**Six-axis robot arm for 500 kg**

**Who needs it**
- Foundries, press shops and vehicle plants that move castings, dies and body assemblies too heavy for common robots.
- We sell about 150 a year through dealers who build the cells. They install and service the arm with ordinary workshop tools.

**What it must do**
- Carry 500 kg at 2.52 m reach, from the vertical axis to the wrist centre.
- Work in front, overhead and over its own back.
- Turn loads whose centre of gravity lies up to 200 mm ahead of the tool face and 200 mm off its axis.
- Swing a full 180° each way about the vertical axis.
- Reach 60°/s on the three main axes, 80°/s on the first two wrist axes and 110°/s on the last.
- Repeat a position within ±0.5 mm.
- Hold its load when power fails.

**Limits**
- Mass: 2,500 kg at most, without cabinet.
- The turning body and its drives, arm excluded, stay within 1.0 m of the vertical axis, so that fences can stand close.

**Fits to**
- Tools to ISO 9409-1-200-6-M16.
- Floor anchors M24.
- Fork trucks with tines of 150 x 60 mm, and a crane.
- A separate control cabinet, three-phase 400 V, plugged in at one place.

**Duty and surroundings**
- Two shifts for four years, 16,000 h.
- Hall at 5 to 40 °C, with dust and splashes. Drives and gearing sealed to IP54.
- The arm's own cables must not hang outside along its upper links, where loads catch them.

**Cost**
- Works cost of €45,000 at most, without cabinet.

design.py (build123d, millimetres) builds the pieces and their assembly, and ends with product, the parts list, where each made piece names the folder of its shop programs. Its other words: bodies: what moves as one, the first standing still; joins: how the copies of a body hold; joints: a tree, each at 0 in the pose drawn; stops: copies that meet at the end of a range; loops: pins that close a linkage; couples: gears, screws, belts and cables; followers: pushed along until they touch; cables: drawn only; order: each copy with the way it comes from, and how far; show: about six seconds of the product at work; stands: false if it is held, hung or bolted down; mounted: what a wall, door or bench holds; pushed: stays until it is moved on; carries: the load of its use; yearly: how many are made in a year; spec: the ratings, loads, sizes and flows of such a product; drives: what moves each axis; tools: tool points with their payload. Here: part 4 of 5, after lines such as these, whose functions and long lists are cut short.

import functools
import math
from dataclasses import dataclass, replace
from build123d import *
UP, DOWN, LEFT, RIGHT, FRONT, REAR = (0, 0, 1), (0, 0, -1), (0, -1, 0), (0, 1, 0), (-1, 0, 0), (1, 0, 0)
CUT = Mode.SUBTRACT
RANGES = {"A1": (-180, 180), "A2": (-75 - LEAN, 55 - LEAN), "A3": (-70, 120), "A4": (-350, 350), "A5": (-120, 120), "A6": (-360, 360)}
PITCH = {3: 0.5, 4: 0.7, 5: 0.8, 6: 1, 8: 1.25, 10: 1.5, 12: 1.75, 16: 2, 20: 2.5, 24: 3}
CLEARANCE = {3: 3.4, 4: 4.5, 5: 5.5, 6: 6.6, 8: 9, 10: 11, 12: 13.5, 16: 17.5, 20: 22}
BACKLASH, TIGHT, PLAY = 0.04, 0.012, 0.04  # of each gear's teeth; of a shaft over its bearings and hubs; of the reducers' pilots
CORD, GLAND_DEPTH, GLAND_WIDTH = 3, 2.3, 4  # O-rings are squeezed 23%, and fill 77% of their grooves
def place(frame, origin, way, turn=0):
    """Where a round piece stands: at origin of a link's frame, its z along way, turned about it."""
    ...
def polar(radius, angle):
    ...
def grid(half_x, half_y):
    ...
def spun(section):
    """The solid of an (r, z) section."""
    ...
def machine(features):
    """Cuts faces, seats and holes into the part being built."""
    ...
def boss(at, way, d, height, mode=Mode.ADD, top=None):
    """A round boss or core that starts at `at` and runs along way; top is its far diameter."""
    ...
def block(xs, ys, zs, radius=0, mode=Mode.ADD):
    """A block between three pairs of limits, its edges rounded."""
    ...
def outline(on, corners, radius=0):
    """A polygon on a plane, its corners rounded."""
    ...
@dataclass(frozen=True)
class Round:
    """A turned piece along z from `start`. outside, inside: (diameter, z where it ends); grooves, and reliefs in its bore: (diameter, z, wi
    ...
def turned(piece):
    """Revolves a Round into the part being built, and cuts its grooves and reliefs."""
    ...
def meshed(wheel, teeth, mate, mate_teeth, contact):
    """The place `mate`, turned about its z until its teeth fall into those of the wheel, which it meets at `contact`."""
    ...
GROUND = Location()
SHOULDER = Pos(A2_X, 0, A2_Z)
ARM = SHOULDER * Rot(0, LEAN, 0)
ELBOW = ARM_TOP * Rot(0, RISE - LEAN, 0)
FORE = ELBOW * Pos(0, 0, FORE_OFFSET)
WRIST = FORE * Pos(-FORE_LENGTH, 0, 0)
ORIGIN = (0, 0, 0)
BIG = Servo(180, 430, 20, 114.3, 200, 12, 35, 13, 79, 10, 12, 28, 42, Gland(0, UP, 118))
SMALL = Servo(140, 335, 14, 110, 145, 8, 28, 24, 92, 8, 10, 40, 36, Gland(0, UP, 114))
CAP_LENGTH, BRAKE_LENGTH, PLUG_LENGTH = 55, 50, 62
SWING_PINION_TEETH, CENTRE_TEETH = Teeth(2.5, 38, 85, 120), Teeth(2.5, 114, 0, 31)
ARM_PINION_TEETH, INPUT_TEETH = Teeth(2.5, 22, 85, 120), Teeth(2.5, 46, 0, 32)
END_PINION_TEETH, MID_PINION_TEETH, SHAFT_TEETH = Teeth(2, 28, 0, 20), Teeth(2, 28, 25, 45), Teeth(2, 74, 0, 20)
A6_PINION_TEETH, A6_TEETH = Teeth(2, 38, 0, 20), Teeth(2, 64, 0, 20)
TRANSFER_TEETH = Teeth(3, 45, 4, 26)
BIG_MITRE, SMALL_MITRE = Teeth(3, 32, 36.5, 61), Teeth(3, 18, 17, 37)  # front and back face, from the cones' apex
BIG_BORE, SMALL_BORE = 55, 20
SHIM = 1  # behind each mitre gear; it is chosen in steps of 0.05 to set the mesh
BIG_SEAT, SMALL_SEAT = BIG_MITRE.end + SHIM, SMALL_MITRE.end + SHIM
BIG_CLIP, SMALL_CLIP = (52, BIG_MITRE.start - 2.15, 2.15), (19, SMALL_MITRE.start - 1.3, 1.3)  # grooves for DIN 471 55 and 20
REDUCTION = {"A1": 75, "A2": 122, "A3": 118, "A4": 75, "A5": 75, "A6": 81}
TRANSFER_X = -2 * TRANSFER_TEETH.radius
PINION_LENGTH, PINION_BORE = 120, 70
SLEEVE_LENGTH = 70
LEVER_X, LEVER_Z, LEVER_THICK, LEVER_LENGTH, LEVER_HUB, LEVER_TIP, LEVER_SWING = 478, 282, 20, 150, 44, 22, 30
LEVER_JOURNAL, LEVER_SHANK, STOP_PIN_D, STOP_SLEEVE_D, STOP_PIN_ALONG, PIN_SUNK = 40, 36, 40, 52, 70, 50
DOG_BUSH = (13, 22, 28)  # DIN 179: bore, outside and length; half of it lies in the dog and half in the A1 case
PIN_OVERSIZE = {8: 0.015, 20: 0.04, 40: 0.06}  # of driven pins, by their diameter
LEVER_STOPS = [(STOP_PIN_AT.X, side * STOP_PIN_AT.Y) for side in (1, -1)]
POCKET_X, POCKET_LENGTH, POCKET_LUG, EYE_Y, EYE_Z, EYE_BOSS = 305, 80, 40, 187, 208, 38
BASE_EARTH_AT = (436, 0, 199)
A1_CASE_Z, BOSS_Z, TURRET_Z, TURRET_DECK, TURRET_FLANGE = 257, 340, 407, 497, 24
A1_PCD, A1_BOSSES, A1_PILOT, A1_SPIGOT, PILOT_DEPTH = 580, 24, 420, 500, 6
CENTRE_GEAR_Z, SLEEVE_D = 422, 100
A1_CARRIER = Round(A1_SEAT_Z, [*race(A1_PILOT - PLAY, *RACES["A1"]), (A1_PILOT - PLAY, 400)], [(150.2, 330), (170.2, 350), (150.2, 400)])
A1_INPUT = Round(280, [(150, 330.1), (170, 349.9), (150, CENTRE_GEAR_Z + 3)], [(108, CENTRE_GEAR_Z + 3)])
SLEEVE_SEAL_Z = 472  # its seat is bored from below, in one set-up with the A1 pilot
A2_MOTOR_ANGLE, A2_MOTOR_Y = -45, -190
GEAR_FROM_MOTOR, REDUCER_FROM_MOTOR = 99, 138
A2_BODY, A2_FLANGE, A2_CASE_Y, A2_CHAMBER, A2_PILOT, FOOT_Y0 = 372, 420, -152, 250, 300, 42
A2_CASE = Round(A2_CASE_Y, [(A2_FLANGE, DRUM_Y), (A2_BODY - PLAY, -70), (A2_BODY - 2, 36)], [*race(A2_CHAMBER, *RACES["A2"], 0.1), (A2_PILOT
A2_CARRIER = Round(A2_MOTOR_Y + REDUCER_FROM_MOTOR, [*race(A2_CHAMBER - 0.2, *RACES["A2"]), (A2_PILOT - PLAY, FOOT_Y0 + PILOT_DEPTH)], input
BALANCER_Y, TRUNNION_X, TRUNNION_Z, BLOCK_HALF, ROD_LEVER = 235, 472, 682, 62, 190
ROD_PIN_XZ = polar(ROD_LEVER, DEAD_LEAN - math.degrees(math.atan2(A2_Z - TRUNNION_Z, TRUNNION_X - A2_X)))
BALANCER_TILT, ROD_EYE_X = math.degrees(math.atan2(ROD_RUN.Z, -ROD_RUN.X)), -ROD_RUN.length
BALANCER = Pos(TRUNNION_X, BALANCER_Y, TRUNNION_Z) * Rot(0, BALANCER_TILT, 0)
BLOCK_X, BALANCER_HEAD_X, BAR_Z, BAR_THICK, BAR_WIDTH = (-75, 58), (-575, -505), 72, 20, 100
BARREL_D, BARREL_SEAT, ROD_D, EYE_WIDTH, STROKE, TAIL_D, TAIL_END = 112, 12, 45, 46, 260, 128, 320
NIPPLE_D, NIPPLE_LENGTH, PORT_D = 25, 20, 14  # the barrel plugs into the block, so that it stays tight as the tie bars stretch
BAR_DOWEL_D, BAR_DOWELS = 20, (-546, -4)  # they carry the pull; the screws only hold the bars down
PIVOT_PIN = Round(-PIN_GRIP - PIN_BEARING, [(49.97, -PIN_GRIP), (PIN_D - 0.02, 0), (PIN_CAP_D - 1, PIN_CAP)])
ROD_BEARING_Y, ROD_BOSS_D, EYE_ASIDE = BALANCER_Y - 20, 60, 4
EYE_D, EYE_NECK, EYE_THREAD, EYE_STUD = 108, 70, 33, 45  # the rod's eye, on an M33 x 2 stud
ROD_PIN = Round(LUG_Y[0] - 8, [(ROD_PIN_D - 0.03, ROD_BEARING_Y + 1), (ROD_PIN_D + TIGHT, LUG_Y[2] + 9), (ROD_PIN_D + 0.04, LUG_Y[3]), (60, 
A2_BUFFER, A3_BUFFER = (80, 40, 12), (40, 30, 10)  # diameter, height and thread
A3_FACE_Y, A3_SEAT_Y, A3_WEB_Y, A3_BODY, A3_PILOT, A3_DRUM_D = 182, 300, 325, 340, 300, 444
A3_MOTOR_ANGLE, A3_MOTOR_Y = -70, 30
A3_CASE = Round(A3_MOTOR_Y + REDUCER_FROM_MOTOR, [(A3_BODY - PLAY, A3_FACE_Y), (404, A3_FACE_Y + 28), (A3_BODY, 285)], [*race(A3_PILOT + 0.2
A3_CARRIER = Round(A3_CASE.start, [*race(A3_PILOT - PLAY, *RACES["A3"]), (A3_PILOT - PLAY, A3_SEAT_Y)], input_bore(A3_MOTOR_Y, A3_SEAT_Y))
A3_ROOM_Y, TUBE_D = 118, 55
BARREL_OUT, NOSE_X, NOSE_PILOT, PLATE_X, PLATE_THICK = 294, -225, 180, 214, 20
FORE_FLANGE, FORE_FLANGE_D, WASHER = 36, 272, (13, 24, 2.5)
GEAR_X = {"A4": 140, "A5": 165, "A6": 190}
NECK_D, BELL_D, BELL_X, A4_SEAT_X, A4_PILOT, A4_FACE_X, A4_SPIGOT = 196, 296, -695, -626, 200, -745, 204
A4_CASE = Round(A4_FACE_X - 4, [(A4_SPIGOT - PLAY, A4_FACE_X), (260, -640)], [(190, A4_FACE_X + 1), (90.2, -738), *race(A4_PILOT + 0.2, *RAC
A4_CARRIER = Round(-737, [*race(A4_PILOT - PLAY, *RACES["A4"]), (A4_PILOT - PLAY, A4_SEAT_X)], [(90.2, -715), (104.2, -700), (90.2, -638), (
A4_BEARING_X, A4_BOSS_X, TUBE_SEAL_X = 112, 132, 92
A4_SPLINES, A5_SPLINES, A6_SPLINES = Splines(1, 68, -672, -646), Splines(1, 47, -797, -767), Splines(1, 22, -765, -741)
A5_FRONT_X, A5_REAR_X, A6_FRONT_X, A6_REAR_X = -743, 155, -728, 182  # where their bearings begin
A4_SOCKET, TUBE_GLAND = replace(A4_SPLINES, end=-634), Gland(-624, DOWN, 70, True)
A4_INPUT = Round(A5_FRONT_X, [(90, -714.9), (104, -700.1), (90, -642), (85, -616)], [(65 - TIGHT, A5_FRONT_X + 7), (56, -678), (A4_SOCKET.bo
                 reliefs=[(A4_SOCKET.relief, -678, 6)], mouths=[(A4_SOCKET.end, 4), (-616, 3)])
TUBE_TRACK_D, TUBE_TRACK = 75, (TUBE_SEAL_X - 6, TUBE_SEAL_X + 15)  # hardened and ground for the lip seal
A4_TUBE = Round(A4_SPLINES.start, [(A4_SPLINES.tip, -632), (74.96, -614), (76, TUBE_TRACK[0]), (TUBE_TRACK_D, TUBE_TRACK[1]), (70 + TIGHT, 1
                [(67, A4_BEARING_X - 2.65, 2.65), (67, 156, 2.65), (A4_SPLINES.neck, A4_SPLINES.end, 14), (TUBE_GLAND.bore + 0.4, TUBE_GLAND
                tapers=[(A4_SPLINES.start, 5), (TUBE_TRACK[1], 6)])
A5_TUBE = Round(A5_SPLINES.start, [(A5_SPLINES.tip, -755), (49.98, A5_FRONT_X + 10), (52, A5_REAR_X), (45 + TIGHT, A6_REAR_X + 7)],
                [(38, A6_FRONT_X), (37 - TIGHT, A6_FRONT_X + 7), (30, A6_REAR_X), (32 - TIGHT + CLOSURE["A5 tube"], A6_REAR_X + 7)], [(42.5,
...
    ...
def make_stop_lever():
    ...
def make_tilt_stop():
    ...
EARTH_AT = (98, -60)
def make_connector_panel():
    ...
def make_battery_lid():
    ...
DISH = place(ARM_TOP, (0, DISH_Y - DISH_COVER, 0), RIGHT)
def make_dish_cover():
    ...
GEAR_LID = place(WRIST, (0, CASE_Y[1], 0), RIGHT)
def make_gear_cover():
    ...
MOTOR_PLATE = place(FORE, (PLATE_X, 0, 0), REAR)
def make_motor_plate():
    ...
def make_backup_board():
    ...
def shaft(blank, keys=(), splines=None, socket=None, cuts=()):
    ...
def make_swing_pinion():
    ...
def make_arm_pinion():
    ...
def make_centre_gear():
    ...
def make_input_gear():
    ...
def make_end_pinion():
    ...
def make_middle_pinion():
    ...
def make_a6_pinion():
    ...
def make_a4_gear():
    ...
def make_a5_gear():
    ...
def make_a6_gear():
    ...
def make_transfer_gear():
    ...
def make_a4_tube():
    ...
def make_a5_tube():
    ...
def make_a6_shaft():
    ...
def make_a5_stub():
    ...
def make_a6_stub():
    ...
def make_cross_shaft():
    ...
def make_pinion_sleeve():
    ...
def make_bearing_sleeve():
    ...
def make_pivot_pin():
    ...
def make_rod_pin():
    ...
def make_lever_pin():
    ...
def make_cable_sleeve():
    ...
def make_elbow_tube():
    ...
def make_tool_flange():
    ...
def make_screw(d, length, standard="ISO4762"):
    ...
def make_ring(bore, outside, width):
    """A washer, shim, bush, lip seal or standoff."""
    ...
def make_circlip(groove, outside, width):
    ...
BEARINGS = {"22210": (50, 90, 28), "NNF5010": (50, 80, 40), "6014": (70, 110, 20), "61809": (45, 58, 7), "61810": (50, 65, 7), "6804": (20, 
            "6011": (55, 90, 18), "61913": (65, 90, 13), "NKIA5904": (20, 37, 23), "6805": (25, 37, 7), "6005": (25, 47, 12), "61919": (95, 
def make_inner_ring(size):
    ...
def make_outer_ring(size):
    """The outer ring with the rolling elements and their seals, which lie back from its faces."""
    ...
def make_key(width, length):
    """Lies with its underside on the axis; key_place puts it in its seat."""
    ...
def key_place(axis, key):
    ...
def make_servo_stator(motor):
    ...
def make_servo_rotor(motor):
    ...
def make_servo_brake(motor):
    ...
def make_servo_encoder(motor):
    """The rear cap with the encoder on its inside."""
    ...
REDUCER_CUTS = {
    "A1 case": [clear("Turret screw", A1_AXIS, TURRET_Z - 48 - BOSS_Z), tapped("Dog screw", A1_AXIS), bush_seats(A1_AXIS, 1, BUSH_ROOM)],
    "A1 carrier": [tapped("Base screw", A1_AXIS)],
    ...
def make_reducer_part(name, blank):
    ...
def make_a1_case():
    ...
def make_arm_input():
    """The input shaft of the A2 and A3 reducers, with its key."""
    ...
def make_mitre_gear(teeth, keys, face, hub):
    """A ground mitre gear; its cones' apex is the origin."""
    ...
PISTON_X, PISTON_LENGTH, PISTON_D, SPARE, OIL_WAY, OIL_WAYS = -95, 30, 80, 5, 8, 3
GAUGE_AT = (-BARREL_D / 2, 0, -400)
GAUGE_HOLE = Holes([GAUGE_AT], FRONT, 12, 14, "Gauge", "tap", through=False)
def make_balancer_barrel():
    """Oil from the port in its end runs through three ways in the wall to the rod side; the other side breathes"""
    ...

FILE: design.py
def make_balancer_rod():
    neck = ROD_EYE_X + EYE_NECK
    return shaft(Round(neck, [(ROD_D, PISTON_X - PISTON_LENGTH), (PISTON_D - 0.1, PISTON_X)], [(EYE_THREAD, neck + EYE_STUD + 5), (0, PISTON_X)]))


def make_rod_eye():
    """It is screwed hard against the rod's end once the head is on."""
    with BuildPart() as part:
        turned(Round(EYE_D / 2 - 10, [(ROD_D, EYE_NECK), (EYE_THREAD, EYE_NECK + EYE_STUD)]))
        boss((-EYE_WIDTH / 2, 0, 0), REAR, EYE_D, EYE_WIDTH)
        boss((-EYE_WIDTH, 0, 0), REAR, BEARINGS["NNF5010"][1] - TIGHT, 2 * EYE_WIDTH, CUT)
    return part.part


def make_accumulator():
    with BuildPart() as part:
        boss(ORIGIN, UP, TAIL_D, TAIL_END - BLOCK_X[1])
        fillet(part.edges().sort_by(Axis.Z)[-1], 14)
        boss(ORIGIN, DOWN, 24, 24)
        boss((0, 0, -24), UP, PORT_D, 60, CUT)
        machine(glands("Accumulator"))
    return part.part


@functools.cache
def make_o_ring(bore):
    with BuildPart() as part:
        Torus((bore + CORD) / 2, CORD / 2)
    return part.part


def make_cable_grommet():
    """A split rubber block that grips the twelve cables in the base's tunnel"""
    with BuildPart() as part:
        with BuildSketch():
            RectangleRounded(TUNNEL_SIDE + SQUEEZE, TUNNEL_SIDE + SQUEEZE, 15)
            for d, across, up in LANES.values():
                with Locations((up, across + HARNESS_Z - TUNNEL_Z)):
                    Circle(d / 2, mode=CUT)
        extrude(amount=30)
    return part.part


def make_bundle_grip():
    """A split rubber block that holds the eight upper cables on each side of A2 and A3"""
    with BuildPart() as part:
        with BuildSketch():
            RectangleRounded(WINDOW[0] + SQUEEZE, WINDOW[1] + SQUEEZE, 13)
            Circle(BUNDLE_D / 2, mode=CUT)
        extrude(amount=GRIP_LENGTH / 2, both=True)
    return part.part


def make_gauge():
    return shaft(Round(-10, [(12, 0), (17, 14), (50, 36)]))


def make_eye_bolt():
    with BuildPart() as part:
        boss(ORIGIN, DOWN, 24, 36)
        boss(ORIGIN, UP, 50, 18, top=40)
        with Locations((0, 0, 45.5)):
            Torus(34.5, 10, rotation=(0, 90, 0))
    return part.part


@functools.cache
def make_buffer(d, high, thread):
    return shaft(Round(-1.6 * thread, [(thread, 0), (d, high)]))


def make_grease_plug():
    with BuildPart() as part:
        boss(ORIGIN, DOWN, 12, 10)
        with BuildSketch():
            RegularPolygon(3, 6, major_radius=False)
        extrude(amount=-5, mode=CUT)
    return part.part


def make_tool_socket():
    return shaft(Round(-12, [(16, 0), (30, 8), (24, 20)], [(10, 8), (18, 20)]))


def make_earth_stud():
    return shaft(Round(-12, [(8, 0), (16, 6), (8, 20)]))


def make_base_socket():
    """A size 24B bulkhead housing with its keyed insert."""
    with BuildPart() as part:
        with BuildSketch():
            RectangleRounded(45, 140, 4)
            with Locations(*grid(17.5, 65)):
                Circle(CLEARANCE[4] / 2, mode=CUT)
        extrude(amount=5)
        block((-21.5, 21.5), (-59, 59), (4, 29))
        block((-18, 18), (-55.5, 55.5), (16, 30), mode=CUT)
        block((-16.5, 16.5), (-52, 52), (-16, 1))
    return part.part


@functools.cache
def make_dowel(d, length):
    """An oversize pin, which is driven into a reamed hole of d."""
    r, tip = (d + PIN_OVERSIZE[d]) / 2, min(0.1 * d, 2)
    return spun([(0, 0), (r - tip, 0), (r, tip), (r, length - tip), (r - tip, length), (0, length)])


@functools.cache
def make_diamond_pin():
    """Its round half is driven in. Its head bears on two lands, at +y and -y, and gives way along x."""
    shank, r, half, tip = DOWEL_SHANK / 2, DOWEL_HEAD / 2, DOWEL_LENGTH / 2, 0.1 * DOWEL_D
    with BuildPart() as part:
        add(spun([(0, 0), (shank - tip, 0), (shank, tip), (shank, half), (r, half), (r, DOWEL_LENGTH - tip), (r - tip, DOWEL_LENGTH), (0, DOWEL_LENGTH)]))
        for side in (1, -1):
            flank = [(DOWEL_LAND / 2, r), (DOWEL_WAIST / 2, 0), (DOWEL_LAND / 2, -r), (DOWEL_D, -r), (DOWEL_D, r)]
            extrude(outline(Plane.XY.offset(half), [(side * x, y) for x, y in flank]), half, dir=UP, mode=CUT)
    return part.part


# ================================================================ where gears and shafts stand
def pitch_point(wheel, teeth, mate):
    """Where a spur gear meets the one at `mate`."""
    local = Plane(wheel).to_local_coords(mate.position)
    return (wheel * Pos(*polar(teeth.radius, math.degrees(math.atan2(local.Y, local.X))))).position


def spur(wheel, teeth, mate, mate_teeth):
    return meshed(wheel, teeth, mate, mate_teeth, pitch_point(wheel, teeth, mate))


def mitre(wheel, teeth, mate):
    return meshed(wheel, teeth, mate, teeth, wheel.position + (Plane(wheel).z_dir + Plane(mate).z_dir) * teeth.radius)


OVER = Rot(180, 0, 0)  # end for end, the key still on +x
A2_GEAR = A2_AXIS * Pos(0, 0, A2_MOTOR_Y + GEAR_FROM_MOTOR)
A3_GEAR = A3_AXIS * Pos(0, 0, A3_MOTOR_Y + GEAR_FROM_MOTOR)
A5_WHEEL = mitre(A6_AXIS, BIG_MITRE, A5_AXIS * OVER)
CROSS = mitre(A6_AXIS, SMALL_MITRE, A5_AXIS)
TRANSFER = spur(CROSS, TRANSFER_TEETH, TRANSFER_AXIS, TRANSFER_TEETH)
A6_WHEEL = mitre(TRANSFER, SMALL_MITRE, place(WRIST, (TRANSFER_X, 0, 0), FRONT))
ROTORS = {
    "A1": spur(A1_AXIS, CENTRE_TEETH, MOTORS["A1"], SWING_PINION_TEETH),
    "A2": spur(A2_GEAR, INPUT_TEETH, MOTORS["A2"], ARM_PINION_TEETH),
    "A3": spur(A3_GEAR, INPUT_TEETH, MOTORS["A3"], ARM_PINION_TEETH),
    **{axis: spur(A4_AXIS, SHAFT_TEETH, MOTORS[axis], END_PINION_TEETH) for axis in ("A4", "A5")},
    "A6": spur(A4_AXIS, A6_TEETH, MOTORS["A6"], A6_PINION_TEETH),
}
LARGE = ("A1", "A2", "A3")
ROD_PIN_AXIS = place(ARM, (ROD_PIN_XZ[0], 0, ROD_PIN_XZ[1]), RIGHT)
LEVER = Pos(LEVER_X, 0, LEVER_Z)
SLEEVE_END = SMALL.shoulder + SLEEVE_LENGTH


def along(axis, z):
    return axis * Pos(0, 0, z)


def dowel_place(name, side, at, centre=(0, 0)):
    """A dowel's middle in the joint of a set of screws: its z toward its free end, its x away from what centres the joint."""
    turn = math.degrees(math.atan2(at[1] - centre[1], at[0] - centre[0]))
    return SCREWS[name].seat * Pos(*at, -SCREWS[name].grip) * Rot(0, 0, turn) * (GROUND if side > 0 else OVER)


# size: [(place, body of the inner ring, body of the outer ring)]
BEARING_SEATS = {
    "22210": [(along(at, PIVOT_PIN.start), "turret", outer) for at, outer in zip(PIVOTS, ("lower arm", "balancer", "balancer"))],
    "6014": [(along(A4_AXIS, A4_BEARING_X), "A4 input", "elbow")],
    "NNF5010": [(along(ROD_PIN_AXIS, ROD_BEARING_Y), "lower arm", "balancer rod")],
    "61809": [(along(A4_AXIS, A5_REAR_X), "A5 tube", "A4 input")],
    "61810": [(along(A4_AXIS, A5_FRONT_X), "A5 tube", "A4 input")],
    "6804": [(along(A4_AXIS, A6_REAR_X), "A6 shaft", "A5 tube")],
    "6203": [(along(A4_AXIS, PLATE_X), "A6 shaft", "elbow")],
    "6011": [(along(A6_AXIS, BIG_SEAT), "A5 stub", "wrist")],
    "61913": [(along(A6_AXIS, 245), "A5 stub", "wrist")],
    "NKIA5904": [(along(A6_AXIS, SMALL_SEAT), "A6 stub", "A5 stub")],
    "6805": [(along(A6_AXIS, 228), "A6 stub", "A5 stub"), (along(A4_AXIS, A6_FRONT_X), "A6 shaft", "A5 tube")],
    "6005": [(along(at, z), inner, outer) for at, inner, outer in ((A5_AXIS, "cross shaft", "wrist"), (TRANSFER_AXIS, "transfer shaft", "yoke")) for z in (40, 96)],
    "61919": [(along(A5_AXIS, EAR_BEARING_Y), "wrist", "yoke")],
}
BIG_MITRES = [(A6_AXIS, "A5 stub"), (A5_WHEEL, "A5 input")]
SMALL_MITRES = [(A6_AXIS, "A6 stub"), (CROSS, "cross shaft"), (TRANSFER, "transfer shaft"), (A6_WHEEL, "A6 input")]
# piece: [(place, body)]
KEY_SEATS = {
    "Large key": [(key_place(A4_AXIS, A4_KEY), "A4 input"), (key_place(A4_AXIS, A5_KEY), "A5 tube"), *[(key_place(at, BIG_MITRE_KEY), body) for at, body in BIG_MITRES]],
    "Small key": [(key_place(at, key), body) for at, body in SMALL_MITRES for key in SMALL_MITRE_KEYS] + [(key_place(A4_AXIS, key), "A6 shaft") for key in A6_KEYS],
    "Transfer key": [(key_place(at, TRANSFER_KEY), body) for at, body in SMALL_MITRES[1:3]],
}
# (set of screws, the piece that it is driven into, its place, its body)
DOWEL_SEATS = [(name, owner, dowel_place(name, side, *points), SCREWS[name].body) for name, (owner, side, points) in DOWELS.items()]
PLATE_DOWEL = dowel_place("Plate screw", 1, DOWELS["Plate screw"][2][1])
# axis: place, bore, outside and width of the lip seal between case and carrier
SEALS = {"A1": (along(A1_AXIS, A1_CASE_Z), A1_PILOT - PLAY, 460, 15), "A2": (along(A2_AXIS, 24), A2_PILOT - PLAY, 332, 12), "A3": (along(A3_AXIS, 273), A3_PILOT - PLAY, 326, 12),
         "A4": (along(A4_AXIS, -652), A4_PILOT - PLAY, 230, 12), "A5": (along(A5_AXIS, -96), 176, 200, 10), "A6": (along(A6_AXIS, A6_CASE.start), 150, 170, 8)}
PLUGS = [(piece, place(frame, hole.at[0], hole.way) * Pos(0, 0, -1), body) for piece, (frame, body, holes) in PORTS.items() for hole in holes]
O_RINGS = {}  # bore: [(the part that it lies in, its place, its body)]
for part_name, (part_axis, body_name, grooves) in GLANDS.items():
    for groove in grooves:
        O_RINGS.setdefault(groove.bore, []).append((part_name, groove.ring_place(part_axis), body_name))
GRIPS = [place(GROUND, TURRET_GRIP, REAR), place(ARM, ARM_GRIP, UP), place(ELBOW, ELBOW_GRIP, REAR)]


def screwed(piece):
    return [at * make_screw(SCREWS[name].d, SCREWS[name].length, SCREWS[name].standard) for name in SCREW_PIECES[piece] for at in SCREWS[name].places()]


def o_rings(bore):
    return [at * make_o_ring(bore) for _, at, _ in O_RINGS[bore]]


def rings(size, make):
    return [at * make(size) for at, _, _ in BEARING_SEATS[size]]


if __name__ == "__main__":
    pocket, eye_bolt, tie_bar, pivot_pin, socket = make_fork_pocket(), make_eye_bolt(), make_tie_bar(), make_pivot_pin(), make_base_socket()
    arm_pinion, input_gear, transfer_gear, cross_shaft, bearing_sleeve = make_arm_pinion(), make_input_gear(), make_transfer_gear(), make_cross_shaft(), make_bearing_sleeve()
    tool_socket, grease_plug, earth_stud, grip = make_tool_socket(), make_grease_plug(), make_earth_stud(), make_bundle_grip()
    stop_pin, bar_dowel = make_dowel(STOP_PIN_D, PIN_SUNK + LEVER_THICK), make_dowel(BAR_DOWEL_D, 2 * BAR_THICK)
    arm_input = make_arm_input()
    big_mitre, small_mitre = make_mitre_gear(BIG_MITRE, (BIG_MITRE_KEY,), 14, 76), make_mitre_gear(SMALL_MITRE, SMALL_MITRE_KEYS, 12, 38)
    assembly = Compound(children=[
        GROUND * make_base(),  # Base-1
        *[at * pocket for at in POCKETS],  # Fork pocket
        *[at * Pos(0, EYE_Y, EYE_Z) * eye_bolt for at in POCKETS],  # Eye bolt
        place(GROUND, (GROMMET_X, 0, TUNNEL_Z), REAR) * make_cable_grommet(),  # Cable grommet-1
        PANEL * make_connector_box(),  # Connector box-1
        PANEL * make_connector_panel(),  # Connector panel-1
        *[PANEL * Pos(*at, PANEL_THICK) * socket for at in PLUG_YZ],  # Base socket
        *[at * earth_stud for at in (PANEL * Pos(*EARTH_AT, PANEL_THICK), place(GROUND, BASE_EARTH_AT, REAR))],  # Earth stud
        *[at * grip for at in GRIPS],  # Bundle grip
        *[BOARD * Pos(*at, -STANDOFF) * make_ring(3, 4.2, STANDOFF) for at in SCREWS["Board screw"].points],  # Standoff
        LID * make_battery_lid(),  # Battery lid-1
        BOARD * make_backup_board(),  # Backup board-1
        LEVER * make_stop_lever(),  # Stop lever-1
        LEVER * make_lever_pin(),  # Lever pin-1
        *[LEVER * Pos(*at, -PIN_SUNK) * stop_pin for at in LEVER_STOPS],  # Stop pin
        *[LEVER * Pos(*at) * make_ring(STOP_PIN_D - 1, STOP_SLEEVE_D, LEVER_THICK - 2) for at in LEVER_STOPS],  # Stop sleeve
        A1_AXIS * make_cable_sleeve(),  # Cable sleeve-1
        A1_AXIS * make_a1_case(),  # A1 case-1
        A1_AXIS * make_reducer_part("A1 carrier", A1_CARRIER),  # A1 carrier-1
        A1_AXIS * make_reducer_part("A1 input", A1_INPUT),  # A1 input-1
        along(A1_AXIS, CENTRE_GEAR_Z) * make_centre_gear(),  # Centre gear-1
        DOG * make_stop_dog(),  # Stop dog-1
        *[along(at, -SCREWS["Dog screw"].grip - DOG_BUSH[2] / 2) * make_ring(DOG_BUSH[0], DOG_BUSH[1] + 0.03, DOG_BUSH[2]) for at in SCREWS["Dog screw"].places()],  # Shear bush
        *[along(at, -DOWEL_LENGTH / 2) * make_diamond_pin() for _, _, at, _ in DOWEL_SEATS],  # Dowel
        along(PLATE_DOWEL, -DOWEL_LENGTH / 2) * make_dowel(DOWEL_D, DOWEL_LENGTH),  # Plate dowel-1
        GROUND * make_turret(),  # Turret-1
        along(A1_AXIS, SLEEVE_SEAL_Z) * make_ring(SLEEVE_D, 125, 12),  # Sleeve seal-1
        *[MOTORS[axis] * make_servo_stator(BIG) for axis in LARGE],  # Large stator
        *[ROTORS[axis] * make_servo_rotor(BIG) for axis in LARGE],  # Large rotor
        *[along(MOTORS[axis], CAP_LENGTH * 4 / 3 - BIG.length) * make_servo_brake(BIG) for axis in LARGE],  # Large brake
        *[along(MOTORS[axis], -BIG.length) * make_servo_encoder(BIG) for axis in LARGE],  # Large encoder
        along(ROTORS["A1"], BIG.shoulder) * make_swing_pinion(),  # Swing pinion-1
        *[along(ROTORS[axis], BIG.shoulder) * arm_pinion for axis in ("A2", "A3")],  # Arm pinion
        *[along(ROTORS[axis], BIG.shoulder + PINION_LENGTH - 13) * make_screw(12, 60) for axis in LARGE],  # Pinion screw
        A2_AXIS * make_reducer_part("A2 case", A2_CASE),  # A2 case-1
        A2_OUT * make_reducer_part("A2 carrier", A2_CARRIER),  # A2 carrier-1
        A2_GEAR * arm_input,  # A2 input-1
        *[at * input_gear for at in (A2_GEAR, A3_GEAR)],  # Input gear
        *[along(at, -2.5) * make_circlip(72, 87, 2.5) for at in (A2_GEAR, A3_GEAR)],  # Input circlip
        SHOULDER * make_shoulder_cover(),  # Shoulder cover-1
        *[seat.location * make_buffer(*A2_BUFFER) for seat in A2_BUFFERS],  # Shoulder buffer
        *[at * pivot_pin for at in PIVOTS],  # Pivot pin
        ARM * make_lower_arm(),  # Lower arm-1
        DISH * make_dish_cover(),  # Dish cover-1
        ROD_PIN_AXIS * make_rod_pin(),  # Rod pin-1
        along(ROD_PIN_AXIS, ROD_PIN.grooves[0][1]) * make_circlip(47, 60, 2),  # Rod circlip-1
        BALANCER * make_trunnion_block(),  # Trunnion block-1
        HEAD_FRAME * make_balancer_head(),  # Balancer head-1
        *[at * tie_bar for at in BARS],  # Tie bar
        *[at * Pos(x, 0, -BAR_THICK) * bar_dowel for at in BARS for x in BAR_DOWELS],  # Bar dowel
        BALANCER_AXIS * make_balancer_barrel(),  # Balancer barrel-1
        BALANCER_AXIS * make_balancer_rod(),  # Balancer rod-1
        along(BALANCER_AXIS, ROD_EYE_X) * make_rod_eye(),  # Rod eye-1
        along(BALANCER_AXIS, BLOCK_X[1]) * make_accumulator(),  # Accumulator-1
        place(BALANCER_AXIS, GAUGE_AT, GAUGE_HOLE.way) * make_gauge(),  # Gauge-1
        A3_AXIS * make_reducer_part("A3 case", A3_CASE),  # A3 case-1
        A3_OUT * make_reducer_part("A3 carrier", A3_CARRIER),  # A3 carrier-1
        A3_GEAR * arm_input,  # A3 input-1
        ELBOW * make_elbow_housing(),  # Elbow housing-1
        A3_AXIS * make_elbow_tube(),  # Elbow tube-1
        along(A3_OUT, A3_SEAT_Y - 14) * make_ring(TUBE_D, 90, 10),  # Elbow seal-1
        *[ELBOW * seat.location * make_buffer(*A3_BUFFER) for seat in A3_BUFFERS],  # Elbow buffer
        *[place(ELBOW, at, FRONT) * tool_socket for at in SOCKET_POINTS],  # Tool socket
        *[at * grease_plug for _, at, _ in PLUGS],  # Grease plug
        MOTOR_PLATE * make_motor_plate(),  # Motor plate-1
        *[MOTORS[axis] * make_servo_stator(SMALL) for axis in WRIST_AXES],  # Small stator
        *[ROTORS[axis] * make_servo_rotor(SMALL) for axis in WRIST_AXES],  # Small rotor
        *[along(MOTORS[axis], CAP_LENGTH * 4 / 3 - SMALL.length) * make_servo_brake(SMALL) for axis in WRIST_AXES],  # Small brake
        *[along(MOTORS[axis], -SMALL.length) * make_servo_encoder(SMALL) for axis in WRIST_AXES],  # Small encoder
        along(ROTORS["A4"], SLEEVE_END) * OVER * make_end_pinion(),  # End pinion-1
        along(ROTORS["A5"], SMALL.shoulder) * make_middle_pinion(),  # Middle pinion-1
        along(ROTORS["A6"], SMALL.shoulder) * make_a6_pinion(),  # A6 pinion-1
        *[along(ROTORS[axis], SLEEVE_END) * make_ring(10.5, 38, 4) for axis in WRIST_AXES],  # End washer
        *[along(ROTORS[axis], SLEEVE_END + 4) * make_screw(10, 25) for axis in WRIST_AXES],  # End screw
        A4_AXIS * make_a4_tube(),  # A4 tube-1
        A4_AXIS * make_a5_tube(),  # A5 tube-1
        A4_AXIS * make_a6_shaft(),  # A6 shaft-1
        along(A4_AXIS, GEAR_X["A4"]) * make_a4_gear(),  # A4 gear-1
        along(A4_AXIS, GEAR_X["A5"]) * make_a5_gear(),  # A5 gear-1
        along(A4_AXIS, GEAR_X["A6"]) * make_a6_gear(),  # A6 gear-1
        *[along(A4_AXIS, z) * make_circlip(67, 82, 2.5) for z in (A4_BEARING_X - 2.5, A4_TUBE.grooves[1][1])],  # A4 circlip
        along(A4_AXIS, A5_TUBE.grooves[0][1]) * make_circlip(42.5, 53, 1.75),  # A5 circlip-1
        along(A4_AXIS, A6_SHAFT.grooves[0][1]) * make_circlip(16.2, 21, 1),  # A6 circlip-1
        along(A4_AXIS, TUBE_SEAL_X) * make_ring(TUBE_TRACK_D, 95, 8),  # Tube seal-1
        *[along(at, -1.2) * make_ring(5.3, 15, 1.2) for at in SCREWS["Retainer screw"].places()],  # Retainer washer
        FORE * make_forearm(),  # Forearm-1
        *[along(at, -WASHER[2]) * make_ring(*WASHER) for at in SCREWS["Forearm screw"].places()],  # Forearm washer
        A4_AXIS * make_reducer_part("A4 case", A4_CASE),  # A4 case-1
        A4_AXIS * make_reducer_part("A4 carrier", A4_CARRIER),  # A4 carrier-1
        A4_AXIS * shaft(A4_INPUT, socket=replace(A4_SOCKET, end=A4_SOCKET.end + 1)),  # A4 input-1
        along(A4_AXIS, -638) * make_ring(85, 105, 10),  # A4 input seal-1
        WRIST * make_wrist_body(),  # Wrist body-1
        TILT_STOP * make_tilt_stop(),  # Tilt stop-1
        A6_AXIS * make_pinion_sleeve(),  # Pinion sleeve-1
        A6_AXIS * make_a5_stub(),  # A5 stub-1
        A6_AXIS * make_a6_stub(),  # A6 stub-1
        *[at * big_mitre for at, _ in BIG_MITRES],  # Large mitre gear
        *[along(at, BIG_MITRE.start - 2) * make_circlip(BIG_CLIP[0], 63, 2) for at, _ in BIG_MITRES],  # Large mitre circlip

        *[along(at, BIG_MITRE.end) * make_ring(BIG_BORE + 0.1, 68, SHIM) for at, _ in BIG_MITRES],  # Large shim
        *[at * small_mitre for at, _ in SMALL_MITRES],  # Small mitre gear
        *[along(at, SMALL_MITRE.start - 1.2) * make_circlip(SMALL_CLIP[0], 23, 1.2) for at, _ in SMALL_MITRES],  # Small mitre circlip
        *[along(at, SMALL_MITRE.end) * make_ring(SMALL_BORE + 0.1, 28, SHIM) for at, _ in SMALL_MITRES],  # Small shim
        *[at * bearing_sleeve for at in (A5_AXIS, TRANSFER_AXIS)],  # Bearing sleeve
        *[at * cross_shaft for at in (CROSS, TRANSFER)],  # Cross shaft
        *[along(at, BEARING_SLEEVE.end) * transfer_gear for at in (CROSS, TRANSFER)],  # Transfer gear
        *[along(at, CROSS_SHAFT.grooves[0][1]) * make_circlip(23.9, 31, 1.2) for at in (CROSS, TRANSFER)],  # Transfer circlip
        WRIST * make_wrist_yoke(),  # Wrist yoke-1
        along(A5_AXIS, EAR_TRACK[0]) * make_ring(EAR_TRACK_D, EAR_SEAL_D, 8),  # Ear seal-1
        A5_AXIS * make_reducer_part("A5 case", A5_CASE),  # A5 case-1
        A5_AXIS * make_reducer_part("A5 carrier", A5_CARRIER),  # A5 carrier-1
        A5_WHEEL * OVER * shaft(A5_INPUT, [replace(BIG_MITRE_KEY, z=-BIG_MITRE_KEY.z)]),  # A5 input-1
        WRIST * make_tilt_cover(),  # Tilt cover-1
        GEAR_LID * make_gear_cover(),  # Gear cover-1
        A6_AXIS * make_reducer_part("A6 case", A6_CASE),  # A6 case-1
        A6_AXIS * make_reducer_part("A6 carrier", A6_CARRIER),  # A6 carrier-1
        along(A6_WHEEL * OVER, -TRANSFER_X) * shaft(A6_INPUT, [replace(key, z=TRANSFER_X - key.z) for key in SMALL_MITRE_KEYS]),  # A6 input-1
        A6_AXIS * make_tool_flange(),  # Tool flange-1
        SEALS["A1"][0] * make_ring(*SEALS["A1"][1:]),  # A1 seal-1
        SEALS["A2"][0] * make_ring(*SEALS["A2"][1:]),  # A2 seal-1
        SEALS["A3"][0] * make_ring(*SEALS["A3"][1:]),  # A3 seal-1
        SEALS["A4"][0] * make_ring(*SEALS["A4"][1:]),  # A4 seal-1
        SEALS["A5"][0] * make_ring(*SEALS["A5"][1:]),  # A5 seal-1
        SEALS["A6"][0] * make_ring(*SEALS["A6"][1:]),  # A6 seal-1
        *[at * make_key(8, 22) for at, _ in KEY_SEATS["Large key"]],  # Large key
        *[at * make_key(6, 18) for at, _ in KEY_SEATS["Small key"]],  # Small key
        *[at * make_key(8, 40) for at, _ in KEY_SEATS["Transfer key"]],  # Transfer key
        *o_rings(20),  # O-ring 20
        *o_rings(30),  # O-ring 30
        *o_rings(70),  # O-ring 70
        *o_rings(114),  # O-ring 114
        *o_rings(118),  # O-ring 118
        *o_rings(154),  # O-ring 154
        *o_rings(176),  # O-ring 176
        *o_rings(181),  # O-ring 181
        *o_rings(200),  # O-ring 200
        *o_rings(208),  # O-ring 208
        *o_rings(210),  # O-ring 210
        *o_rings(254),  # O-ring 254
        *o_rings(288),  # O-ring 288
        *o_rings(346),  # O-ring 346
        *o_rings(510),  # O-ring 510
        *rings("22210", make_inner_ring),  # Inner ring 22210
        *rings("22210", make_outer_ring),  # Outer ring 22210
        *rings("6014", make_inner_ring),  # Inner ring 6014
        *rings("6014", make_outer_ring),  # Outer ring 6014
        *rings("NNF5010", make_inner_ring),  # Inner ring NNF5010
        *rings("NNF5010", make_outer_ring),  # Outer ring NNF5010
        *rings("61809", make_inner_ring),  # Inner ring 61809
        *rings("61809", make_outer_ring),  # Outer ring 61809
        *rings("61810", make_inner_ring),  # Inner ring 61810
        *rings("61810", make_outer_ring),  # Outer ring 61810
        *rings("6203", make_inner_ring),  # Inner ring 6203
        *rings("6203", make_outer_ring),  # Outer ring 6203
        *rings("6011", make_inner_ring),  # Inner ring 6011
        *rings("6011", make_outer_ring),  # Outer ring 6011
        *rings("61913", make_inner_ring),  # Inner ring 61913
        *rings("61913", make_outer_ring),  # Outer ring 61913
        *rings("NKIA5904", make_inner_ring),  # Inner ring NKIA5904
        *rings("NKIA5904", make_outer_ring),  # Outer ring NKIA5904
        *rings("6804", make_inner_ring),  # Inner ring 6804
        *rings("6804", make_outer_ring),  # Outer ring 6804
        *rings("6805", make_inner_ring),  # Inner ring 6805
        *rings("6805", make_outer_ring),  # Outer ring 6805
        *rings("6005", make_inner_ring),  # Inner ring 6005
        *rings("6005", make_outer_ring),  # Outer ring 6005
        *rings("61919", make_inner_ring),  # Inner ring 61919
        *rings("61919", make_outer_ring),  # Outer ring 61919
        *screwed("Pocket screw"),  # Pocket screw
        *screwed("Pivot screw"),  # Pivot screw
        *screwed("Bar screw"),  # Bar screw
        *screwed("Large motor screw"),  # Large motor screw
        *screwed("Small motor screw"),  # Small motor screw
        *screwed("Base screw"),  # Base screw
        *screwed("Turret screw"),  # Turret screw
        *screwed("Dog screw"),  # Dog screw
        *screwed("Centre gear screw"),  # Centre gear screw
        *screwed("Box screw"),  # Box screw
        *screwed("Panel screw"),  # Panel screw
        *screwed("Lid screw"),  # Lid screw
        *screwed("Socket screw"),  # Socket screw
        *screwed("Board screw"),  # Board screw
        *screwed("A2 case screw"),  # A2 case screw
        *screwed("A2 carrier screw"),  # A2 carrier screw
        *screwed("A2 cover screw"),  # A2 cover screw
        *screwed("A3 case screw"),  # A3 case screw
        *screwed("A3 carrier screw"),  # A3 carrier screw
        *screwed("Dish screw"),  # Dish screw
        *screwed("Plate screw"),  # Plate screw
        *screwed("Retainer screw"),  # Retainer screw
        *screwed("Forearm screw"),  # Forearm screw
        *screwed("A4 carrier screw"),  # A4 carrier screw
        *screwed("Wrist screw"),  # Wrist screw
        *screwed("Tilt stop screw"),  # Tilt stop screw
        *screwed("Sleeve screw"),  # Sleeve screw
        *screwed("Trunnion screw"),  # Trunnion screw
        *screwed("A5 case screw"),  # A5 case screw
        *screwed("A5 carrier screw"),  # A5 carrier screw
        *screwed("Tilt cover screw"),  # Tilt cover screw
        *screwed("Transfer sleeve screw"),  # Transfer sleeve screw
        *screwed("Gear cover screw"),  # Gear cover screw
        *screwed("A6 case screw"),  # A6 case screw
        *screwed("Flange screw"),  # Flange screw
    ])


# ================================================================ the product
RED, DARK, STEEL, BLACKENED = "#c8050a paint", "#23272c paint", "steel", "blackened steel"
IRON, LIGHT, PLATE, GEAR, SHAFT = "ductile iron", "aluminium A356", "mild steel S235", "case-hardening steel 16MnCr5", "alloy steel 42CrMo4"
MADE = {
    **dict.fromkeys(["Base", "Fork pocket", "Stop dog", "Turret", "Shoulder cover", "Lower arm", "Balancer head", "Elbow housing", "Forearm", "Wrist body", "Wrist yoke"], (IRON, RED)),
    **dict.fromkeys(["Connector box", "Tilt cover"], (LIGHT, RED)),
    **dict.fromkeys(["Connector panel", "Battery lid", "Dish cover"], (PLATE, RED)),
    **dict.fromkeys(["Stop lever", "Tie bar"], ("structural steel S355", RED)),
    **dict.fromkeys(["Motor plate", "Gear cover"], ("aluminium 6061-T6", RED)),
    **dict.fromkeys(["Swing pinion", "Centre gear", "Arm pinion", "Input gear", "End pinion", "Middle pinion", "A6 pinion", "A4 gear", "A5 gear", "A6 gear", "Transfer gear"], (GEAR, STEEL)),
    **dict.fromkeys(["A4 tube", "A5 tube", "A6 shaft", "A5 stub", "A6 stub", "Cross shaft"], (SHAFT, STEEL)),
    **dict.fromkeys(["Pivot pin", "Rod pin", "Lever pin"], (SHAFT, RED)),
    **dict.fromkeys(["Cable sleeve", "Elbow tube", "Pinion sleeve", "Bearing sleeve"], ("steel C45", STEEL)),
    "Trunnion block": ("steel C45", RED),
    "Tilt stop": (PLATE, "zinc steel"),
    "Tool flange": (SHAFT, BLACKENED),
    "Backup board": ("FR4", "green"),
}


def thread(d, start, end, male=True, fine=None):
    return {"male": male, "d": d, "pitch": fine or PITCH[d], "from": list(start), "to": list(end)}


def stud(d, length, fine=None):
    return [thread(d, ORIGIN, (0, 0, -length), fine=fine)]


def taps(cuts):
    return [thread(holes.d, at, Vector(at) - Vector(holes.way) * holes.depth, False, holes.fine) for holes in cuts if holes.kind == "tap" for at in holes.at]


def bought(name, finish=STEEL, material=STEEL, **more):
    return {"bought": name, "finish": finish, "material": material, **more}


def servo_parts(size, motor, name, kilograms):
    parts = {part: bought(name, STEEL if part == "rotor" else DARK, grams=1000 * kg) for part, kg in zip(("stator", "rotor", "brake", "encoder"), kilograms)}
    parts["rotor"]["threads"] = [thread(motor.end_screw, (0, 0, motor.tip), (0, 0, motor.tip - 28), False)]
    return {f"{size} {part}": piece for part, piece in parts.items()}


# Cycloidal units give 70 to 90 N m a kilogram, the A1 unit 52. Axis: the torque in kN m for 6000 h at 15 rpm, and the kilograms of case, carrier and input
REDUCERS = {"A1": (12, (95, 125, 9)), "A2": (9, (63, 49, 3.2)), "A3": (7, (15, 62, 3.2)), "A4": (3, (16, 19, 2.4)), "A5": (3, (15, 19, 3.1)), "A6": (1.4, (5.5, 10.5, 1.3))}
SLOW, STARTING = 1.39, 2.5  # times that torque: for the same life at 5 rpm, a joint's mean speed; and to start and stop. At 70% of it they last 20,000 h.


def reducer_parts(axis):
    torque, kilograms = REDUCERS[axis]
    name = f"{axis} cycloidal reducer {REDUCTION[axis]}:1, {torque} kN m at 15 rpm, {SLOW * torque:.1f} at 5 rpm, {STARTING * torque:g} to start and stop, with main bearings and lip seal"
    parts = {f"{axis} {part}": bought(name, RED if part == "case" else STEEL, grams=1000 * kg, threads=taps(REDUCER_CUTS.get(f"{axis} {part}", []))) for part, kg in zip(("case", "carrier", "input"), kilograms)}
    return {**parts, f"{axis} seal": bought(name, "black rubber", "rubber FKM")}


def bearing_name(size):
    kinds = {"22210": "sealed spherical roller", "NNF5010": "sealed double-row cylindrical roller", "NKIA5904": "needle roller and angular-contact ball"}
    clearance = " C3" if size in ("6005", "6014", "6804", "6805", "61809") else ""  # both rings are tight, which takes up a normal clearance
    return f"{kinds.get(size, 'sealed deep-groove ball')} bearing {size}{clearance}, {' x '.join(map(str, BEARINGS[size]))}"


PAINTED = ["Pocket screw", "Pivot screw", "Bar screw", "Turret screw", "Dog screw", "Panel screw", "Lid screw", "A2 case screw", "A2 cover screw", "Dish screw", "Plate screw", "Forearm screw", "Wrist screw", "Tilt cover screw", "Gear cover screw"]
CYLINDER = f"hydraulic balancer cylinder {PISTON_D}/{ROD_D} x {STROKE}, 400 bar"
PIECES = {
    **{name: {"folder": name.lower().replace(" ", "_"), "material": material, "finish": finish} for name, (material, finish) in MADE.items()},
    **servo_parts("Large", BIG, "AC servo motor 400 V 8.6 kW 55 N m, 3000 rpm at most, with shaft seal, 24 V brake of 90 N m and absolute encoder", (28, 9, 3.5, 1.5)),
    **servo_parts("Small", SMALL, "AC servo motor 400 V 4.2 kW 20 N m, 3000 rpm at most, with shaft seal, 24 V brake of 30 N m and absolute encoder", (12.5, 4, 1.8, 0.7)),
    **{name: part for axis in REDUCERS for name, part in reducer_parts(axis).items()},
    **{f"{ring} ring {size}": {"bought": bearing_name(size), "finish": STEEL, "material": "bearing steel 100Cr6"} for size in BEARINGS for ring in ("Inner", "Outer")},
    **{name: {"bought": f"{s.standard} M{s.d}x{s.length}", "finish": RED if name in PAINTED else BLACKENED} for name, sets in SCREW_PIECES.items() for s in [SCREWS[sets[0]]]},
    "Pinion screw": {"bought": "ISO4762 M12x60"},
    "End screw": {"bought": "ISO4762 M10x25"},
    "End washer": bought("shaft end washer 10.5 x 38 x 4"),
    "Retainer washer": bought("large washer DIN 9021, 5.3 x 15 x 1.2"),
    "Forearm washer": bought("hardened washer ISO 7089 300 HV, 13 x 24 x 2.5", RED),
    "Stop pin": bought("hardened dowel pin 40 x 70, 0.06 oversize", RED),
    "Stop sleeve": bought("polyurethane buffer sleeve 39 x 52 x 18, 95 Shore A", RED, "TPU"),
    "Shear bush": bought("hardened bush DIN 179, 13 x 22 x 28"),
    "Dowel": bought(f"hardened diamond locating pin, shank 8 p6 x 8, head {DOWEL_HEAD} x 8"),
    "Plate dowel": bought("hardened dowel pin ISO 8734, 8 m6 x 16"),
    "Bar dowel": bought("hardened dowel pin 20 x 40, 0.04 oversize", RED),
    "Standoff": {"bought": "STANDOFF M3x12"},
    "Large mitre gear": bought("ground mitre gear, module 3, 32 teeth, case-hardened, bore 55 P7 with keyway", material=GEAR),
    "Small mitre gear": bought("ground mitre gear, module 3, 18 teeth, case-hardened, bore 20 P7 with two keyways", material=GEAR),
    "Large shim": bought("shim ring DIN 988, 55 x 68 x 1"),
    "Small shim": bought("shim ring DIN 988, 20 x 28 x 1"),
    "Large key": bought("parallel key DIN 6885 A 8 x 7 x 22"),
    "Transfer key": bought("parallel key DIN 6885 A 8 x 7 x 40"),
    "Small key": bought("parallel key DIN 6885 A 6 x 6 x 18"),
    **{f"{name} circlip": bought(f"circlip DIN 471 {size}", BLACKENED, "spring steel", flexible=True) for name, size in (("Input", "75 x 2.5"), ("A4", "70 x 2.5"), ("A5", "45 x 1.75"), ("A6", "17 x 1"), ("Transfer", "25 x 1.2"), ("Rod", "50 x 2"), ("Large mitre", "55 x 2"), ("Small mitre", "20 x 1.2"))},
    "Sleeve seal": bought("lip seal 100 x 125 x 12", "black rubber", "rubber FKM"),
    "Elbow seal": bought("lip seal 55 x 90 x 10", "black rubber", "rubber FKM"),
    "Tube seal": bought("lip seal 75 x 95 x 8", "black rubber", "rubber FKM"),
    "A4 input seal": bought("lip seal 85 x 105 x 10", "black rubber", "rubber FKM"),
    "Ear seal": bought("lip seal 95 x 115 x 8", "black rubber", "rubber FKM"),
    "Balancer barrel": bought(CYLINDER, DARK, threads=taps([GAUGE_HOLE])),
    "Balancer rod": bought(CYLINDER, "chrome", threads=[thread(EYE_THREAD, (0, 0, ROD_EYE_X + EYE_NECK), (0, 0, ROD_EYE_X + EYE_NECK + EYE_STUD + 5), False, 2)]),
    "Rod eye": bought("cylinder rod eye M33 x 2, bore 80, rated 160 kN", threads=[thread(EYE_THREAD, (0, 0, EYE_NECK), (0, 0, EYE_NECK + EYE_STUD), fine=2)]),
    "Accumulator": bought("bladder accumulator 2.5 l, nitrogen at 145 bar, 400 bar at most, with gas valve and 380 bar bursting disc", RED, grams=8500, threads=stud(24, 24)),
    **{f"O-ring {bore}": bought(f"O-ring {bore} x {CORD}, NBR {90 if bore < 50 else 70}", "black rubber", "rubber NBR") for bore in O_RINGS},
    "Cable grommet": bought("split cable grommet and strain relief for 12 cables, 162 x 162 x 30", "black rubber", "rubber NBR"),
    "Bundle grip": bought("split cable grommet and strain relief for a 38 mm bundle, 66 x 51 x 20", "black rubber", "rubber NBR"),
    "Gauge": bought("pressure gauge 50 mm, 0 to 400 bar, on a sealed test and filling coupling", DARK, grams=150, threads=stud(12, 10)),
    "Eye bolt": bought("eye bolt DIN 580 M24", RED, threads=stud(24, 36)),
    "Shoulder buffer": bought("stop buffer 80 x 40, M12, polyurethane on steel", RED, "TPU", threads=stud(12, 19.2)),
    "Elbow buffer": bought("stop buffer 40 x 30, M10, polyurethane on steel", RED, "TPU", threads=stud(10, 16)),
    "Grease plug": bought("taper plug DIN 906 M12 x 1.5", RED, threads=stud(12, 10, 1.5)),
    "Tool socket": bought("bulkhead coupling M16 for the tool's lines", RED, "brass", threads=stud(16, 12)),  # the user's dress pack brings these lines, and isn't drawn
    "Earth stud": bought("earth stud M8", "brass", "brass", threads=stud(8, 12)),
    "Base socket": bought("keyed heavy-duty connector, size 24B bulkhead housing with modular insert, 690 V 70 A", RED, "aluminium", grams=450),
}


def copies(name, *numbers):
    return [f"{name}-{k}" for k in numbers or [1]]


def one(*names):
    return [f"{name}-1" for name in names]


def screws(name):
    """The copies of one set of screws."""
    piece, sets = next(item for item in SCREW_PIECES.items() if name in item[1])
    count = len(SCREWS[name].points)
    return copies(piece, *range(sets.index(name) * count + 1, (sets.index(name) + 1) * count + 1))


def servo_of(axis, *parts):
    size, axes = ("Large", LARGE) if axis in LARGE else ("Small", WRIST_AXES)
    return [f"{size} {part}-{axes.index(axis) + 1}" for part in parts or ("stator", "rotor", "brake", "encoder")]


def bearing(size, k=1):
    return [f"Inner ring {size}-{k}", f"Outer ring {size}-{k}"]


def reducer(axis):
    return one(*[f"{axis} {part}" for part in ("case", "carrier", "input", "seal")])


PINIONS = {"A1": "Swing pinion-1", "A2": "Arm pinion-1", "A3": "Arm pinion-2", "A4": "End pinion-1", "A5": "Middle pinion-1", "A6": "A6 pinion-1"}
WHEELS = {"A1": "Centre gear-1", "A2": "Input gear-1", "A3": "Input gear-2", "A4": "A4 gear-1", "A5": "A5 gear-1", "A6": "A6 gear-1"}
PINION_HOLDERS = {**{axis: copies("Pinion screw", k + 1) for k, axis in enumerate(LARGE)}, **{axis: copies("End washer", k + 1) + copies("End screw", k + 1) for k, axis in enumerate(WRIST_AXES)}}
FIXED = ("stator", "brake", "encoder")
BODIES = {
    "base": one("Base", "A1 carrier"),
    "stop lever": one("Stop lever"),
    "turret": one("Turret", "A1 case", "A1 seal", "Stop dog", "Sleeve seal", "A2 case", "A2 seal", "Shoulder cover", "Bundle grip") + copies("Shoulder buffer", 1, 2) + copies("Shear bush", 1, 2, 3) + copies("Pivot pin", 1, 2, 3) + servo_of("A1", *FIXED) + servo_of("A2", *FIXED),
    "lower arm": one("Lower arm", "A2 carrier", "A3 carrier", "Elbow seal", "Dish cover", "Rod pin", "Rod circlip") + copies("Bundle grip", 2),
    "balancer": one("Trunnion block", "Balancer head", "Balancer barrel", "Accumulator", "Gauge") + copies("Tie bar", 1, 2) + copies("Bar dowel", 1, 2, 3, 4),
    "balancer rod": one("Balancer rod", "Rod eye"),
    "elbow": one("Elbow housing", "A3 case", "A3 seal", "Elbow tube", "Motor plate", "Plate dowel", "Tube seal", "Forearm", "A4 carrier", "A4 input seal") + copies("Forearm washer", *range(1, 13)) + copies("Elbow buffer", 1, 2, 3, 4) + copies("Tool socket", 1, 2, 3) + copies("Bundle grip", 3) + copies("Retainer washer", 1, 2, 3) + [part for axis in ("A3", *WRIST_AXES) for part in servo_of(axis, *FIXED)],
    "wrist": one("Wrist body", "A4 case", "A4 seal", "Tilt stop", "Pinion sleeve", "Bearing sleeve", "A5 carrier"),
    "yoke": one("Wrist yoke", "Ear seal", "A5 case", "A5 seal", "Tilt cover", "Gear cover", "A6 case", "A6 seal") + copies("Bearing sleeve", 2),
    "flange": one("Tool flange", "A6 carrier"),
    "A1 input": one("A1 input", "Centre gear"),
    "A2 input": one("A2 input", "Input gear", "Input circlip"),
    "A3 input": one("A3 input") + copies("Input gear", 2) + copies("Input circlip", 2),
    "A4 input": one("A4 input", "A4 tube", "A4 gear") + copies("A4 circlip", 1, 2),
    "A5 tube": one("A5 tube", "A5 gear", "A5 circlip"),
    "A5 stub": one("A5 stub"),
    "A5 input": one("A5 input"),
    "A6 shaft": one("A6 shaft", "A6 gear", "A6 circlip"),
    "A6 stub": one("A6 stub"),
    "cross shaft": one("Cross shaft", "Transfer circlip"),
    "cross gear": one("Transfer gear"),
    "transfer shaft": ["Cross shaft-2", "Transfer gear-2", "Transfer circlip-2"],
    "A6 input": one("A6 input"),
    **{f"{axis} rotor": servo_of(axis, "rotor") + [PINIONS[axis]] + PINION_HOLDERS[axis] for axis in MOTORS},
}
for name, screw_set in SCREWS.items():
    BODIES[screw_set.body] += screws(name)
SCATTERED = {**KEY_SEATS, **dict.fromkeys(("Large mitre gear", "Large mitre circlip", "Large shim"), BIG_MITRES), **dict.fromkeys(("Small mitre gear", "Small mitre circlip", "Small shim"), SMALL_MITRES),
             "Grease plug": PLUGS, "Dowel": DOWEL_SEATS, **{f"O-ring {bore}": seats for bore, seats in O_RINGS.items()}}
for name, seats in SCATTERED.items():
    for k, (*_, body) in enumerate(seats):
        BODIES[body] += copies(name, k + 1)
for size, seats in BEARING_SEATS.items():
    for k, (_, *bodies) in enumerate(seats):
        for body, copy in zip(bodies, bearing(size, k + 1)):
            BODIES[body].append(copy)

# bearing: what its inner and its outer ring are pressed on; the pivot pins slide into theirs, the two inner shafts into their front bearings, and the 6203 into the motor plate. These fits are light; shoulders, circlips and washers locate each shaft both ways.
BEARING_FITS = {
    ("22210", 1): (None, "Lower arm-1"), ("22210", 2): (None, "Trunnion block-1"), ("22210", 3): (None, "Trunnion block-1"),
    ("NNF5010", 1): ("Rod pin-1", "Rod eye-1"), ("6014", 1): ("A4 tube-1", "Elbow housing-1"),
    ("61809", 1): ("A5 tube-1", "A4 tube-1"), ("61810", 1): (None, "A4 input-1"), ("6804", 1): ("A6 shaft-1", "A5 tube-1"), ("6805", 2): (None, "A5 tube-1"), ("6203", 1): ("A6 shaft-1", None),
    ("6011", 1): ("A5 stub-1", "Pinion sleeve-1"), ("61913", 1): ("A5 stub-1", "Pinion sleeve-1"), ("NKIA5904", 1): ("A6 stub-1", "A5 stub-1"), ("6805", 1): ("A6 stub-1", "A5 stub-1"),
    **{("6005", k + 1): (f"Cross shaft-{k // 2 + 1}", f"Bearing sleeve-{k // 2 + 1}") for k in range(4)},
    ("61919", 1): ("Bearing sleeve-1", "Wrist yoke-1"),
}
PRESSED = [
    *[pair for seat, mates in BEARING_FITS.items() for pair in zip(bearing(*seat), mates) if pair[1]],
    ("Cable sleeve-1", "Base-1"), ("Cable grommet-1", "Base-1"), ("Lever pin-1", "Base-1"), ("Stop pin-1", "Base-1"), ("Stop pin-2", "Base-1"), ("Rod pin-1", "Lower arm-1"),
    ("Sleeve seal-1", "Turret-1"), ("Tube seal-1", "Elbow housing-1"), ("Elbow tube-1", "Elbow housing-1"), ("Elbow seal-1", "A3 carrier-1"), *[(standoff, "Battery lid-1") for standoff in copies("Standoff", 1, 2, 3, 4)],
    *zip(copies("Bundle grip", 1, 2, 3), one("Turret", "Lower arm", "Elbow housing")),
    *zip(copies("Bar dowel", 1, 2, 3, 4), 2 * one("Balancer head", "Trunnion block")),
    *zip(copies("Bar dowel", 1, 2, 3, 4), copies("Tie bar", 1, 1, 2, 2)),
    *zip(copies("Stop sleeve", 1, 2), copies("Stop pin", 1, 2)), *[(bush, "Stop dog-1") for bush in copies("Shear bush", 1, 2, 3)], ("A4 input seal-1", "A4 carrier-1"), ("Ear seal-1", "Wrist yoke-1"),
    *[(f"Dowel-{k + 1}", f"{owner}-1") for k, (_, owner, _, _) in enumerate(DOWEL_SEATS)], ("Plate dowel-1", "Elbow housing-1"),
    # Shrink fits
    *zip(one("A4 gear", "A5 gear", "A6 gear"), one("A4 tube", "A5 tube", "A6 shaft")), *zip(copies("Input gear", 1, 2), one("A2 input", "A3 input")), ("Transfer gear-2", "Cross shaft-2"),
    *zip(copies("Large mitre gear", 1, 2), one("A5 stub", "A5 input")),
    *zip(copies("Small mitre gear", 1, 2, 3, 4), ["A6 stub-1", "Cross shaft-1", "Cross shaft-2", "A6 input-1"]),
]


def heading(frame, way=UP):
    """A direction of a frame, as the product sees it."""
    return [round(c, 6) + 0.0 for c in (frame * Pos(way)).position - frame.position]


def hinge(name, on, moves, axis, **more):
    return {"name": name, "type": "hinge", "on": on, "moves": moves, "at": list(axis.position), "axis": heading(axis), **more}


LINKS = ["base", "turret", "lower arm", "elbow", "wrist", "yoke", "flange"]
AXES = {"A1": A1_AXIS, "A2": A2_AXIS, "A3": A3_AXIS, "A4": A4_AXIS, "A5": A5_AXIS, "A6": A6_AXIS}
GEAR_SHAFTS = {"A1 input": ("turret", A1_AXIS), "A2 input": ("turret", A2_AXIS), "A3 input": ("elbow", A3_AXIS), "A4 input": ("elbow", A4_AXIS),
               "A5 tube": ("elbow", A4_AXIS), "A5 stub": ("wrist", A6_AXIS), "A5 input": ("wrist", A5_AXIS),
               "A6 shaft": ("elbow", A4_AXIS), "A6 stub": ("wrist", A6_AXIS), "cross shaft": ("wrist", A5_AXIS), "cross gear": ("yoke", A5_AXIS), "transfer shaft": ("yoke", TRANSFER_AXIS), "A6 input": ("yoke", A6_AXIS)}
JOINTS = [
    *[hinge(name, on, moves, axis, range=RANGES[name], after={other: 0 for other in AXES if other != name}) for (name, axis), on, moves in zip(AXES.items(), LINKS, LINKS[1:])],
    hinge("stop lever", "base", "stop lever", LEVER, range=(-LEVER_SWING, LEVER_SWING)),
    hinge("trunnion", "turret", "balancer", PIVOTS[1]),
    {"name": "balancer rod", "type": "slide", "on": "balancer", "moves": "balancer rod", "at": list(BALANCER.position), "axis": heading(BALANCER, FRONT), "range": (-SPARE, STROKE - SPARE)},
    *[hinge(name, on, name, axis) for name, (on, axis) in GEAR_SHAFTS.items()],
    *[hinge(f"{axis} rotor", link, f"{axis} rotor", MOTORS[axis] * (OVER if axis in ("A1", *WRIST_AXES) else GROUND)) for axis, link in MOTOR_LINKS.items()],
]
FIRST_STAGE = {"A1": CENTRE_TEETH.count / SWING_PINION_TEETH.count, **dict.fromkeys(("A2", "A3"), INPUT_TEETH.count / ARM_PINION_TEETH.count),
               **dict.fromkeys(("A4", "A5"), SHAFT_TEETH.count / END_PINION_TEETH.count), "A6": A6_TEETH.count / A6_PINION_TEETH.count}
FIRST_SHAFT = {**{axis: f"{axis} input" for axis in (*LARGE, "A4")}, "A5": "A5 tube", "A6": "A6 shaft"}


def couple(follows, driver, ratio, *between, **more):
    return {"follows": follows, "drive": driver, "ratio": ratio, "between": between, **more}


COUPLES = [
    *[couple(f"{axis} input", axis, way * REDUCTION[axis], f"{axis} input-1", f"{axis} {'case' if axis in ('A4', 'A5') else 'carrier'}-1", unit=True) for axis, way in zip(AXES, (-1, 1, -1, -1, -1, 1))],
    *[couple(f"{axis} rotor", FIRST_SHAFT[axis], -FIRST_STAGE[axis], PINIONS[axis], WHEELS[axis]) for axis in AXES],
    couple("A5 stub", "A5 input", 1, "Large mitre gear-1", "Large mitre gear-2"),
    couple("transfer shaft", "A6 input", 1, "Small mitre gear-3", "Small mitre gear-4"),
    couple("cross gear", "transfer shaft", -1, "Transfer gear-1", "Transfer gear-2"),
    couple("A6 stub", "cross shaft", -1, "Small mitre gear-1", "Small mitre gear-2"),
]
# The splines and the key that carry a drive across a turning joint: through them A4 also turns the A5 and A6 motors, and A5 the A6 motor.
KEYED = [("A5 tube", "A5 stub", A4_AXIS, A5_SPLINES.radius, A5_SPLINES.end - 10), ("A6 shaft", "A6 stub", A4_AXIS, A6_SPLINES.radius, A6_SPLINES.end - 10),
         ("cross shaft", "cross gear", CROSS, TRANSFER_KEY.d / 2, TRANSFER_KEY.z)]
LOOPS = [
    {"between": ["balancer rod", "lower arm"], "at": list(along(ROD_PIN_AXIS, BALANCER_Y).position), "axis": RIGHT},
    *[{"between": pair, "at": list((axis * Pos(radius, 0, z)).position), "axis": heading(axis)} for *pair, axis, radius, z in KEYED],
]
LARGE_TORQUES, SMALL_TORQUES, TOP_RPM = (55, 135), (20, 45), 3000  # of the motors: rated and peak, N m
EFFICIENCY = {**dict.fromkeys((*LARGE, "A4"), 0.85), "A5": 0.83, "A6": 0.78}
COUPLED = {"A5": {"with": "A4"}, "A6": {"with": "A5"}}


def drive(axis):
    """What the motor gives at the joint, or what the reducer bears if that is less; the controller limits the current to it.
    With the balancer, A2 holds the rated load with 8 kN m at most in front of the robot and 11.9 over its back; A3 holds it with 9."""
    ratio, reducer_torque = FIRST_STAGE[axis] * REDUCTION[axis], 1000 * REDUCERS[axis][0]
    motor_torques = LARGE_TORQUES if axis in LARGE else SMALL_TORQUES
    rated, peak = (int(min(torque * ratio * EFFICIENCY[axis], times * reducer_torque) / 100) * 100 for torque, times in zip(motor_torques, (SLOW, STARTING)))
    return {"joint": axis, "by": servo_of(axis, "stator", "rotor"), "rated": rated, "peak": peak, "speed": int(6 * TOP_RPM / ratio), "brake": True, **COUPLED.get(axis, {})}


# ---------------------------------------------------------------- order of assembly
def put(names, frame=None, way=UP, travel=60):
    return {"put": names} if frame is None else {"put": names, "from": heading(frame, way), "travel": travel}


def screw_in(name):
    return put(screws(name), SCREWS[name].seat, UP, SCREWS[name].length + 25)


def fitted(name, steps, frame, way, travel):
    """A group that is built aside and then put in."""
    return [{"group": name, "steps": steps}, put([f"@{name}"], frame, way, travel)]


def keys_in(piece, body):
    return [put(copies(piece, k + 1), at, REAR, 20) for k, (at, owner) in enumerate(KEY_SEATS[piece]) if owner == body]
